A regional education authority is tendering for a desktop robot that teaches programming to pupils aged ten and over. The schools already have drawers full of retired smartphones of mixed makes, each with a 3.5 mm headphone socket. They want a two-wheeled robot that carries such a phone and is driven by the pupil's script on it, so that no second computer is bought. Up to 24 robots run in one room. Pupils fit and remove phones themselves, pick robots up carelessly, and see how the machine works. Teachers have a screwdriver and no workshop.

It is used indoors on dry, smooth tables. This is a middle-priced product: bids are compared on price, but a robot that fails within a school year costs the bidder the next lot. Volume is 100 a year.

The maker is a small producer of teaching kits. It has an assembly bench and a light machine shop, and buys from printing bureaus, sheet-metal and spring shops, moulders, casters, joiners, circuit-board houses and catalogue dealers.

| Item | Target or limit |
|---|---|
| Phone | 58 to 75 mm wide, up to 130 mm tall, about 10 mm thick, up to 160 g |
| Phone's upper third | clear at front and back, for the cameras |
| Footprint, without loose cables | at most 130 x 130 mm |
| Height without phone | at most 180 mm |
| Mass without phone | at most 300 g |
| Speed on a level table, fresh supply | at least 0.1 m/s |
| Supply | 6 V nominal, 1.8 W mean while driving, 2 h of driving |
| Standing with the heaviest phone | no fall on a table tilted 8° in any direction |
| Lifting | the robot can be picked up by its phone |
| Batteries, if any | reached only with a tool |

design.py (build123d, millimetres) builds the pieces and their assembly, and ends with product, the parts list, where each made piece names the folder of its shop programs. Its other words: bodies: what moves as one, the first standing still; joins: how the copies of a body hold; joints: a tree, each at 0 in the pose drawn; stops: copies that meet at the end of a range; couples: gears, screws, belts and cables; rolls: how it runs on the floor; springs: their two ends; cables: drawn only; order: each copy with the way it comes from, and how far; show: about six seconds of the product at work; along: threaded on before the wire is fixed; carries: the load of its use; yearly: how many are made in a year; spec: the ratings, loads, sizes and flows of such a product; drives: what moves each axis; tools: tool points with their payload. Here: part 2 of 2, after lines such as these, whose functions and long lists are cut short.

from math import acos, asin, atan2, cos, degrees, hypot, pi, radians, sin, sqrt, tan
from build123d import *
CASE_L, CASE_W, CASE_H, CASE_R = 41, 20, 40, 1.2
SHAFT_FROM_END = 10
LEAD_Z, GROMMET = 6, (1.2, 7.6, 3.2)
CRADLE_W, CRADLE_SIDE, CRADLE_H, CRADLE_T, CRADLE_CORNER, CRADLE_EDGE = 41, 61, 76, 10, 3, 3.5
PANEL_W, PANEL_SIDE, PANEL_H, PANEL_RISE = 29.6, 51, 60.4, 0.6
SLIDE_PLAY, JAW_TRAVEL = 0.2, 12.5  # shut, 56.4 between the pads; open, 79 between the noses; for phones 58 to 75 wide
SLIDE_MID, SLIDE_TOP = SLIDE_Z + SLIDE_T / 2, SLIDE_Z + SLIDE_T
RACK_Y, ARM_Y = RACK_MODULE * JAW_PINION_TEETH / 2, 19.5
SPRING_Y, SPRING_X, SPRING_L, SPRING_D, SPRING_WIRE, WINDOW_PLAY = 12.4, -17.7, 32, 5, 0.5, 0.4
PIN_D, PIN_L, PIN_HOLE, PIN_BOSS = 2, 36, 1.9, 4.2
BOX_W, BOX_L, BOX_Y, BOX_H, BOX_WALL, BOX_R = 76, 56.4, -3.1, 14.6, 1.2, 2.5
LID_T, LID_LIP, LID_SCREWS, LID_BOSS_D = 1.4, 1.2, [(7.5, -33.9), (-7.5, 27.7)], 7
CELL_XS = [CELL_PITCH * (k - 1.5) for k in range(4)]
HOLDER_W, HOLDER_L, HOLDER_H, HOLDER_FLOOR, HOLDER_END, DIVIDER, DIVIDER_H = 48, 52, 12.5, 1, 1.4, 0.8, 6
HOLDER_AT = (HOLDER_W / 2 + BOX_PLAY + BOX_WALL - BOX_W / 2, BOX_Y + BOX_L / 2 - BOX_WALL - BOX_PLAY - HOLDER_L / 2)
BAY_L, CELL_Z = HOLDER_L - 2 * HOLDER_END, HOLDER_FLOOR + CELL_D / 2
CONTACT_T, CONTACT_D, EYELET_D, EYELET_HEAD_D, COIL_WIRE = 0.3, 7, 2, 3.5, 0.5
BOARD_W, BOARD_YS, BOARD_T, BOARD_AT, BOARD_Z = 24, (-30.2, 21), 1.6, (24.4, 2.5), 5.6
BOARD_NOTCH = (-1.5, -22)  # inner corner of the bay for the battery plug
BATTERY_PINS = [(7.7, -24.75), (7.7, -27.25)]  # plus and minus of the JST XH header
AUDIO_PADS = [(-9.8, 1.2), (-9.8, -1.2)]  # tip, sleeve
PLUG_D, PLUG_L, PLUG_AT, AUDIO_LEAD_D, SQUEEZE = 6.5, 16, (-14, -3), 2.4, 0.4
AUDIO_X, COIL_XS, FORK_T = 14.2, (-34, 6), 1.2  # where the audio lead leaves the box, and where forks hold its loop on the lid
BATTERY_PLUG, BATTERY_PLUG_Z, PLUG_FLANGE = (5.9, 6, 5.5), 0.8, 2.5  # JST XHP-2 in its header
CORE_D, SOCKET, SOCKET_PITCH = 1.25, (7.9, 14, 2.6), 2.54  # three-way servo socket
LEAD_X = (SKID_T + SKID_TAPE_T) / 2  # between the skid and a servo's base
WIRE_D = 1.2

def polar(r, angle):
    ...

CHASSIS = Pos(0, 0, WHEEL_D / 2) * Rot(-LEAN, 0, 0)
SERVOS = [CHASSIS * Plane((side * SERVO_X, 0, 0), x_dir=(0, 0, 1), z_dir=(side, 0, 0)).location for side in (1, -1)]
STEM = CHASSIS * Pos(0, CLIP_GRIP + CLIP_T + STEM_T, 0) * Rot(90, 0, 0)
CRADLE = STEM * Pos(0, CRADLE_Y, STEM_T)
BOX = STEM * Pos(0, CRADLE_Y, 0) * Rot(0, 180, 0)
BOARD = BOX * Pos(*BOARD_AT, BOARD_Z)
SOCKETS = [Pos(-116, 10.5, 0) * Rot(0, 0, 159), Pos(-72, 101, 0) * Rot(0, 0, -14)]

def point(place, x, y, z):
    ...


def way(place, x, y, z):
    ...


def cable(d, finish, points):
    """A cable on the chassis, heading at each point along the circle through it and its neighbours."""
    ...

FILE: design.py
# The flat leads: points on the red core, each with the way to the white one. First on the chassis, then where they hang free.
LEAD_ON_CHASSIS = [
    [((LEAD_X, 7.5, 7), (0, 1, 0)), ((LEAD_X, 0, 17), (0, 2, 1)), ((LEAD_X, -3.5, 22.5), (0, 3, 1)), ((LEAD_X, -4.5, 26), (0, 1, 0)), ((-0.3, -5, 30.8), (0, 1, 0)), ((-5, -5, 32.4), (0, 1, 0)),
     ((-14, -5, 32.4), (0, 1, 0)), ((-24, -5, 32.4), (0, 3, -1)), ((-33.5, -5, 34.6), (0, 0, -1))],
    [((-LEAD_X, 7.5, 6), (0, 1, 0)), ((-LEAD_X, 4.5, 14), (0, 3, 1)), ((-LEAD_X, 3.5, 20), (0, 1, 0)), ((-LEAD_X, 3.5, 23.5), (0, 1, 0)), ((-1.7, 3.5, 25.6), (0, 1, 0)),
     ((-1.3, 3.7, 28.7), (0, 1, 0)), ((-1.8, 4, 30.8), (0, 1, 0)), ((-3.3, 4.5, 32.3), (0, 1, 0)), ((-5.5, 5, 32.8), (0, 1, 0)), ((-8.5, 5.5, 32.7), (0, 1, 0)),
     ((-14, 6, 32.4), (0, 1, 0)), ((-24.5, 6, 32.7), (0, 1, 0)), ((-29.5, 5.5, 36.3), (0, 1, 0)), ((-33.5, 5, 39.5), (0, 1, 0))]]
LEAD_FREE = [
    [((-44.5, 8.5, 56), (0, -1, -2)), ((-55.5, 15.5, 53), (0, -1, -1)), ((-63.5, 23, 51), (-1, -1, -1)), ((-69.5, 33, 50), (-1, 0, 0)), ((-71.5, 44, 46), (-1, 0, 0)),
     ((-71, 50, 38), (-1, 0, 0)), ((-72.5, 48.5, 30), (-1, 0, 0)), ((-77, 46, 22), (-2, 1, 1)), ((-84.5, 41.5, 15), (-1, 2, 1)), ((-95, 37.5, 13), (-1, 2, 1)),
     ((-104, 31.5, 10), (-1, 1, 0)), ((-109, 23, 6), (-2, 1, 0)), ((-113.5, 16, 2), (-2, 1, 0))],
    [((-39.5, 16.5, 59), (0, 2, -1)), ((-46.5, 20.5, 54), (0, 1, -1)), ((-55.5, 24.5, 46), (1, 2, -2)), ((-62, 27, 38), (2, 1, -1)), ((-69, 23.5, 27), (1, 0, 0)),
     ((-74, 17.5, 17), (1, 0, 0)), ((-78.5, 11, 8), (2, -1, 0)), ((-84, 9.5, 4), (0, -1, 0)), ((-90, 12, 6), (1, -2, 1)), ((-92, 16, 13), (2, -1, 0)),
     ((-90, 23, 20), (1, 0, 0)), ((-86, 30.5, 24), (1, 0, 1)), ((-79, 35.5, 25), (0, 0, 1)), ((-71.5, 44, 20), (-1, 1, 2)), ((-71.5, 65.5, 11), (-1, 0, 0)),
     ((-73.5, 90.5, 2.5), (-1, 0, 0))]]
# Where the cores turn, one after the other, from the servo's rear face into the gap beside the skid
LEAD_CORNER = [(LEAD_X, 7.4), (LEAD_X, 8.65), (LEAD_X, 9.9), (2.6, 10.7), (3.85, 10.7), (5.1, 10.7)]


def servo_lead(n):
    """Black, red and white cores from the servo's grommet, up between the servos and under the clip to the socket."""
    servo, side, cores = SERVOS[n], 1 - 2 * n, []
    for k, finish in enumerate(("black plastic", "#d2301e plastic", "white plastic")):
        aside = lambda p, across: Vector(p) + Vector(across).normalized() * CORE_D * (k - 1)
        inside = [(-SHAFT_FROM_END - x, CORE_D * (k - 1), LEAD_Z) for x in (0, GROMMET[0], 2 * GROMMET[0])]
        under = [aside((side * x, y, z), (side * u, -side * v, 0)) for x, y, z, u, v in ((8.3, 1.4, -15.6, 1, 1.5), (7.2, 5, -17.2, 1, 0.3), (5.7, 8.8, -16, 1, 0), (4.4, 10.6, -12.4, 1, 0))]
        corner = [(side * LEAD_CORNER[k + 3 - j][0], LEAD_CORNER[k + 3 - j][1], 3 * j - 8.5) for j in range(4)]
        points = [point(servo, *p) for p in inside] + [point(CHASSIS, *p) for p in under + corner + [aside(*row) for row in LEAD_ON_CHASSIS[n]]]
        points += [point(Pos(), *aside(*row)) for row in LEAD_FREE[n]] + [point(SOCKETS[n], SOCKET_PITCH * (k - 1) * side, 0, SOCKET[2] / 2)]
        cores.append(cable(CORE_D, finish, points))
    return cores


def arc_points(u, v, r, start, end, steps):
    """Points on a circle about u, v, from one angle to the other."""
    return [(u + du, v + dv) for du, dv in (polar(r, radians(start + (end - start) * k / steps)) for k in range(steps + 1))]


def battery_wires():
    """From the holder's eyelets along its lower end, one over the other, into the keyed plug."""
    y, z = HOLDER_AT[1] - HOLDER_L / 2 - CONTACT_T - WIRE_D / 2, BOX_WALL + CELL_Z
    corner, mouth = HOLDER_AT[0] + HOLDER_W / 2 - 1, BOARD_AT[0] + BOARD_NOTCH[0] - PLUG_FLANGE
    plug_z, wires = BOARD_Z + BOARD_T + BATTERY_PLUG_Z + BATTERY_PLUG[2] / 2, []
    for finish, cell_x, (_, pin), run_z in zip(("red plastic", "black plastic"), (CELL_XS[0], CELL_XS[-1]), BATTERY_PINS, (plug_z, z + WIRE_D)):
        x, pin_y = HOLDER_AT[0] + cell_x, BOARD_AT[1] + pin
        steps = round((corner - x) / 3)
        along = [(x + (corner - x) * k / steps, y, z + (run_z - z) * min(2 * k / steps, 1)) for k in range(steps + 1)]
        across = [(corner + (mouth - corner) * k / 4, y + (pin_y - y) * part, run_z + (plug_z - run_z) * part) for k in range(1, 5) for part in [sin(k * pi / 8) ** 2]]
        wires.append(cable(WIRE_D, finish, [point(BOX, *p) for p in (*along, *across, (mouth + 4, pin_y, plug_z))]))
    return wires


def audio_lead():
    """Two cores from the board into the sheath, which leaves through its notch and runs round the lid and through one small coil to the parked plug."""
    low, high, wall, r = BOX_H - AUDIO_LEAD_D / 2, BOX_H + LID_T + AUDIO_LEAD_D / 2, BOX_Y - BOX_L / 2, 3.5 * AUDIO_LEAD_D
    (left, right), start, tail = COIL_XS, BOARD_AT[1] - 8, PLUG_AT[1] - PLUG_L / 2 - 8
    half, last = (right - left) / 2, (right - PLUG_AT[0]) / 2
    out = [(AUDIO_X, y, low) for y in (start, wall + 4)] + [(u, v, low) for u, v in arc_points(AUDIO_X - r, wall - 1, r, 0, -90, 3)]
    up = [(u, v, high + 1) for u, v in arc_points(-6, wall - 1 - r - 6 - left, -6 - left, -105, -165, 4)]
    over = [(left, PLUG_AT[1] - 4, high), *[(u, v, high) for u, v in arc_points(left + half, PLUG_AT[1] + 5, half, 180, 0, 6)], (right, PLUG_AT[1] - 5, high)]
    coil = [(u, v, high + AUDIO_LEAD_D * max(k - 4, 0) / 3) for k, (u, v) in enumerate(arc_points(right - r, tail, r, 0, -315, 7))]
    back = [(u, v, high + AUDIO_LEAD_D + (PLUG_D - 3 * AUDIO_LEAD_D) / 2 * k / 4) for k, (u, v) in enumerate(arc_points(right - last, tail, last, 0, -180, 4))]
    sheath = [point(BOX, *p) for p in (*out, (-4, wall - 1 - r, (low + high) / 2), *up, *over, *coil, *back)]
    cores = [cable(0.7, finish, [point(BOX, AUDIO_X + y / 3, start, low), point(BOX, AUDIO_X + y / 2, (start + BOARD_AT[1] + y) / 2 + 1, low - 1.4), point(BOARD, x, y, BOARD_T)])
             for finish, (x, y) in zip(("white plastic", "black plastic"), AUDIO_PADS)]
    return [cable(AUDIO_LEAD_D, "black rubber", sheath), *cores]


def put(copies, place, direction, travel):
    return {"put": copies if isinstance(copies, list) else [copies], "from": way(place, *direction), "travel": travel}


def copies(name, *numbers):
    return [f"{name}-{n}" for n in numbers]


ABOVE, BELOW = (0, 0, 1), (0, 0, -1)
SIDES = ("right", "left")


def servo_parts(n):
    return [f"Servo case-{n}", f"Servo output-{n}", *copies("Case gasket", 2 * n - 1, 2 * n), *copies("Case screw", *range(4 * n - 3, 4 * n + 1))]


def jaw_steps(n, side):
    """The spring is squeezed into the slide's window and pinned there before the jaw goes into the cradle."""
    inward = (3 - 2 * n, 0, 0)
    return [{"group": f"{side} jaw", "steps": [
        {"put": [f"{side} jaw-1"]}, put(f"Jaw spring-{n}", CRADLE, BELOW, 8), put(f"Spring pin-{n}", CRADLE, inward, 40), put(f"Jaw pad-{n}", CRADLE, inward, 60)]},
        put(f"@{side} jaw", CRADLE, ABOVE, 35)]


BLACK, GLOSS, LACQUER = "#101012 plastic", "#060608 plastic", "#060608 paint"
SERVO = "standard continuous-rotation servo 41 x 20 x 40, 4.8 to 6 V, 52 rpm, 0.29 N m and 1 A at stall, two ball bearings"
CELL_HOLDER = "battery holder for 4 x AAA in series, 52 x 48 x 12.5, with coil springs and wire leads"
HOLDER_PARTS = ["Cell holder-1", *copies("Holder link", 1, 2, 3), *copies("Holder terminal", 1, 2), *copies("Holder spring", 1, 2, 3, 4)]


def made(folder, material, finish, **more):
    return {"folder": folder, "material": material, "finish": finish, **more}


def bought(name, material, finish, grams, **more):
    return {"bought": name, "material": material, "finish": finish, "grams": grams, **more}


product = {
    "name": "Smartphone-controlled two-wheeled robot",
    "yearly": 100,  # a small-run classroom kit
    "pieces": {
        "Servo case": bought(SERVO, "PA6-GF30", BLACK, 36.5),
        "Servo output": bought(SERVO, "PA6", BLACK, 1.2),
        "Case gasket": bought(SERVO, "silicone", "#a8382a plastic", 0.1),
        "Case screw": bought(SERVO, "steel", "zinc steel", 0.8),
        "Wheel": bought("round servo horn 45 mm, for the 25-tooth spline", "PA6", GLOSS, 4.4),
        "Wheel screw": {"bought": "TAPPING 2.9x9.5"},
        "Skid": made("skid", "maple", "maple"),
        "Skid glide": made("skid_glide", "acetal (POM)", "#e8e0cc plastic", set=True),  # a bearing grade with 20% PTFE
        "Skid tape": made("skid_tape", "foam", "white plastic"),
        "Front tape": made("front_tape", "foam", "white plastic"),
        "Rear tape": made("rear_tape", "foam", "white plastic"),
        "Clip": bought("binder clip 51 mm, black, with its wire handles taken out", "spring steel", "black paint", 17, flexible=True),
        "Stem": made("stem", "spring steel", "black paint"),
        "Cradle back": made("cradle_back", "PA12", LACQUER),
        "Cradle front": made("cradle_front", "PA12", LACQUER),
        "Cradle screw": {"bought": "TAPPING 2.2x13"},
        "Left jaw": made("left_jaw", "PA12", LACQUER),
        "Right jaw": made("right_jaw", "PA12", LACQUER),
        "Jaw pad": made("jaw_pad", "rubber EPDM", "black rubber"),
        "Jaw pinion": made("jaw_pinion", "PA12", "white plastic"),
        "Jaw spring": made("jaw_spring", "spring steel", "steel"),
        "Spring pin": bought(f"steel pin {PIN_D} x {PIN_L}, knurled at one end", "steel", "zinc steel", 0.9),
        "Control box": made("control_box", "PA12", BLACK),
        "Cell holder": bought(CELL_HOLDER, "ABS", BLACK, 6.5),
        "Holder link": bought(CELL_HOLDER, "steel", "nickel", 0.3),
        "Holder terminal": bought(CELL_HOLDER, "brass", "nickel", 0.15),
        "Holder spring": bought(CELL_HOLDER, "spring steel", "nickel", 0.15),
        "Cell": {"bought": "CELL AAA", "grams": 11.5},
        "Control board": made("control_board", "FR4", "green"),
        "Board screw": {"bought": "TAPPING 2.2x6.5"},
        "Battery plug": bought("JST XHP-2 plug, keyed, 3 A, crimped on the holder's wires", "PA6", "white plastic", 0.4),
        "Lid insert": {"bought": "INSERT M2.5x4"},
        "Box lid": made("box_lid", "PA12", BLACK),
        "Lid screw": {"bought": "ISO7045 M2.5x6"},
        "Audio plug": bought("3.5 mm stereo plug, moulded on its 300 mm lead", "TPE", BLACK, 3),
        "Servo socket": bought("three-way servo socket, 2.54 mm pitch, 3 A", "plastic", BLACK, 0.5),
    },
    "bodies": {
        "chassis": ["Clip-1"],
        **{f"{side} wheel": [f"{name}-{n}" for name in ("Servo output", "Wheel", "Wheel screw")] for n, side in enumerate(SIDES, 1)},
        "left jaw": ["Left jaw-1", "Jaw pad-1", "Spring pin-1"],
        "right jaw": ["Right jaw-1", "Jaw pad-2", "Spring pin-2"],
        "jaw pinion": ["Jaw pinion-1"],
    },
    # Tapes and pads are self-adhesive. Toughened epoxy bonds the cells' holder in its bay, and the stem's bare crossbar to the sanded leaf of the clip: 0.01 MPa with a phone aboard
    "joins": [
        *[[tape_copy, f"Servo case-{n}", "glue"] for n in (1, 2) for tape_copy in (f"Skid tape-{n}", f"Rear tape-{n}", "Front tape-1")],
        ["Skid tape-1", "Skid-1", "glue"], ["Skid tape-2", "Skid-1", "glue"], ["Skid glide-1", "Skid-1", "stake"],
        ["Clip-1", "Front tape-1", "glue"], ["Clip-1", "Rear tape-1", "glue"], ["Clip-1", "Rear tape-2", "glue"],
        ["Stem-1", "Clip-1", "glue"],
        ["Jaw pad-1", "Left jaw-1", "glue"], ["Jaw pad-2", "Right jaw-1", "glue"],
        ["Spring pin-1", "Left jaw-1", "press"], ["Spring pin-2", "Right jaw-1", "press"],
        *[[name, "Control box-1", "press"] for name in copies("Lid insert", 1, 2)],
        ["Cell holder-1", "Control box-1", "glue"],
        *[[f"Holder spring-{n}", contact, "stake"] for n, contact in enumerate([*copies("Holder link", 1, 2, 3), "Holder terminal-2"], 1)],
    ],
    "joints": [
        *[{"name": f"{side} wheel", "type": "hinge", "on": "chassis", "moves": f"{side} wheel", "at": point(servo, 0, 0, CASE_H), "axis": [1, 0, 0]} for servo, side in zip(SERVOS, SIDES)],
        {"name": "left jaw", "type": "slide", "on": "chassis", "moves": "left jaw", "at": point(CRADLE, -CRADLE_W / 4, 0, SLIDE_MID), "axis": [-1, 0, 0], "range": [0, JAW_TRAVEL]},
        {"name": "jaw pinion", "type": "hinge", "on": "chassis", "moves": "jaw pinion", "at": point(CRADLE, 0, 0, SLIDE_MID), "axis": way(CRADLE, *ABOVE)},
        {"name": "right jaw", "type": "slide", "on": "chassis", "moves": "right jaw", "at": point(CRADLE, CRADLE_W / 4, 0, SLIDE_MID), "axis": [1, 0, 0], "range": [0, JAW_TRAVEL]},
    ],
    "stops": [{"joint": f"{side} jaw", "at": at, "between": [f"{side.title()} jaw-1", "Cradle back-1"]} for side in SIDES for at in (0, JAW_TRAVEL)],
    "couples": [
        {"follows": "jaw pinion", "drive": "left jaw", "ratio": degrees(1 / RACK_Y), "between": ["Jaw pinion-1", "Left jaw-1"]},
        {"follows": "right jaw", "drive": "jaw pinion", "ratio": radians(RACK_Y), "between": ["Right jaw-1", "Jaw pinion-1"]},
    ],
    "springs": [{"copy": f"Jaw spring-{n}", "from": ["chassis", point(CRADLE, k * SPRING_X, k * SPRING_Y, SLIDE_MID)],
                 "to": [body, point(CRADLE, k * (SPRING_X + SPRING_L), k * SPRING_Y, SLIDE_MID)]} for n, k, body in ((1, 1, "left jaw"), (2, -1, "right jaw"))],
    "drives": [{"joint": f"{side} wheel", "by": [f"Servo case-{n}", f"Servo output-{n}"], "rated": 0.1, "peak": 0.29, "speed": 312} for n, side in enumerate(SIDES, 1)],
    "rolls": {"along": [0, -1, 0], "wheels": [["right wheel", "Wheel-1"], ["left wheel", "Wheel-2"]]},
    "tools": [{"on": "Cradle front-1", "at": point(CRADLE, 0, 0, CRADLE_T + PANEL_RISE), "payload_kg": 0.16}],  # the phone's weight acts 40 mm higher
    # Supply: four AAA cells, 6 V, 2 A at most, through the red and black wires and a JST XH plug to J1 and the resettable fuse F1 of the control board.
    # The slide switch SW1 and Q2 cut this rail for both servos, and are the stop; Q1 blocks reversed cells.
    # Phone: headphone socket, audio lead, J2, limiter R13 and D4, amplifier and comparator U1, counter U2, servo headers J3 and J4.
    # Each servo, 1 A at stall, has its own driver inside: header, socket, three-core lead.
    "cables": [*servo_lead(0), *servo_lead(1), *battery_wires(), *audio_lead()],
    # The battery wires come on the holder, and the audio lead on the board; slides, keels and pinion are greased as they go in
    "order": [
        {"put": ["Skid-1"]},
        put("Skid tape-1", CHASSIS, (1, 0, 0), 5), put("Skid tape-2", CHASSIS, (-1, 0, 0), 5),
        put(servo_parts(1), CHASSIS, (1, 0, 0), 10), put(servo_parts(2), CHASSIS, (-1, 0, 0), 10),
        put("Front tape-1", CHASSIS, (0, -1, 0), 55), put(copies("Rear tape", 1, 2), CHASSIS, (0, 1, 0), 55),
        put("Clip-1", CHASSIS, ABOVE, 45),
        put("Skid glide-1", CHASSIS, (-1, 0, 0), 60),
        {"group": "mast", "steps": [
            {"put": ["Control box-1"]},
            put(copies("Lid insert", 1, 2), BOX, ABOVE, 10),
            put(HOLDER_PARTS, BOX, ABOVE, 20),
            {"group": "board", "steps": [{"put": ["Control board-1"]}, put("Battery plug-1", BOX, (-1, 0, 0), 20)]},
            put("@board", BOX, ABOVE, 15),
            put(copies("Board screw", 1, 2), BOX, ABOVE, 20),
            put("Stem-1", CRADLE, ABOVE, 10),
            put("Cradle back-1", CRADLE, ABOVE, 10),
            put("Jaw pinion-1", CRADLE, ABOVE, 10),
            *jaw_steps(1, "Left"), *jaw_steps(2, "Right"),
            put("Cradle front-1", CRADLE, ABOVE, 35),
            put(copies("Cradle screw", 1, 2), BOX, ABOVE, 30)]},
        put("@mast", STEM, (0, 1, -1), 60),
        *[put(f"{name}-{n}", servo, ABOVE, 15) for n, servo in enumerate(SERVOS, 1) for name in ("Wheel", "Wheel screw")],
        put(copies("Cell", 1, 2, 3, 4), BOX, ABOVE, 30),
        put("Box lid-1", BOX, ABOVE, 15),
        put(copies("Lid screw", 1, 2), BOX, ABOVE, 20),
        put("Audio plug-1", BOX, ABOVE, 20),
        put(copies("Servo socket", 1, 2), Pos(), ABOVE, 10),
    ],
    "show": [
        {"move": {"left jaw": JAW_TRAVEL}, "seconds": 1}, {"move": {"left jaw": 0}, "seconds": 0.6},
        {"light": True, "seconds": 0.4},
        {"move": {"roll": 200}, "seconds": 2}, {"move": {"roll": 0}, "seconds": 2},
    ],
    "carries": [{"on": ["Right jaw-1", "Cradle front-1"], "newtons": 1.6}],
    "spec": {
        "grams": 265,
        "volts": 6, "watts": 1.8, "run_hours": 2,
    },
}
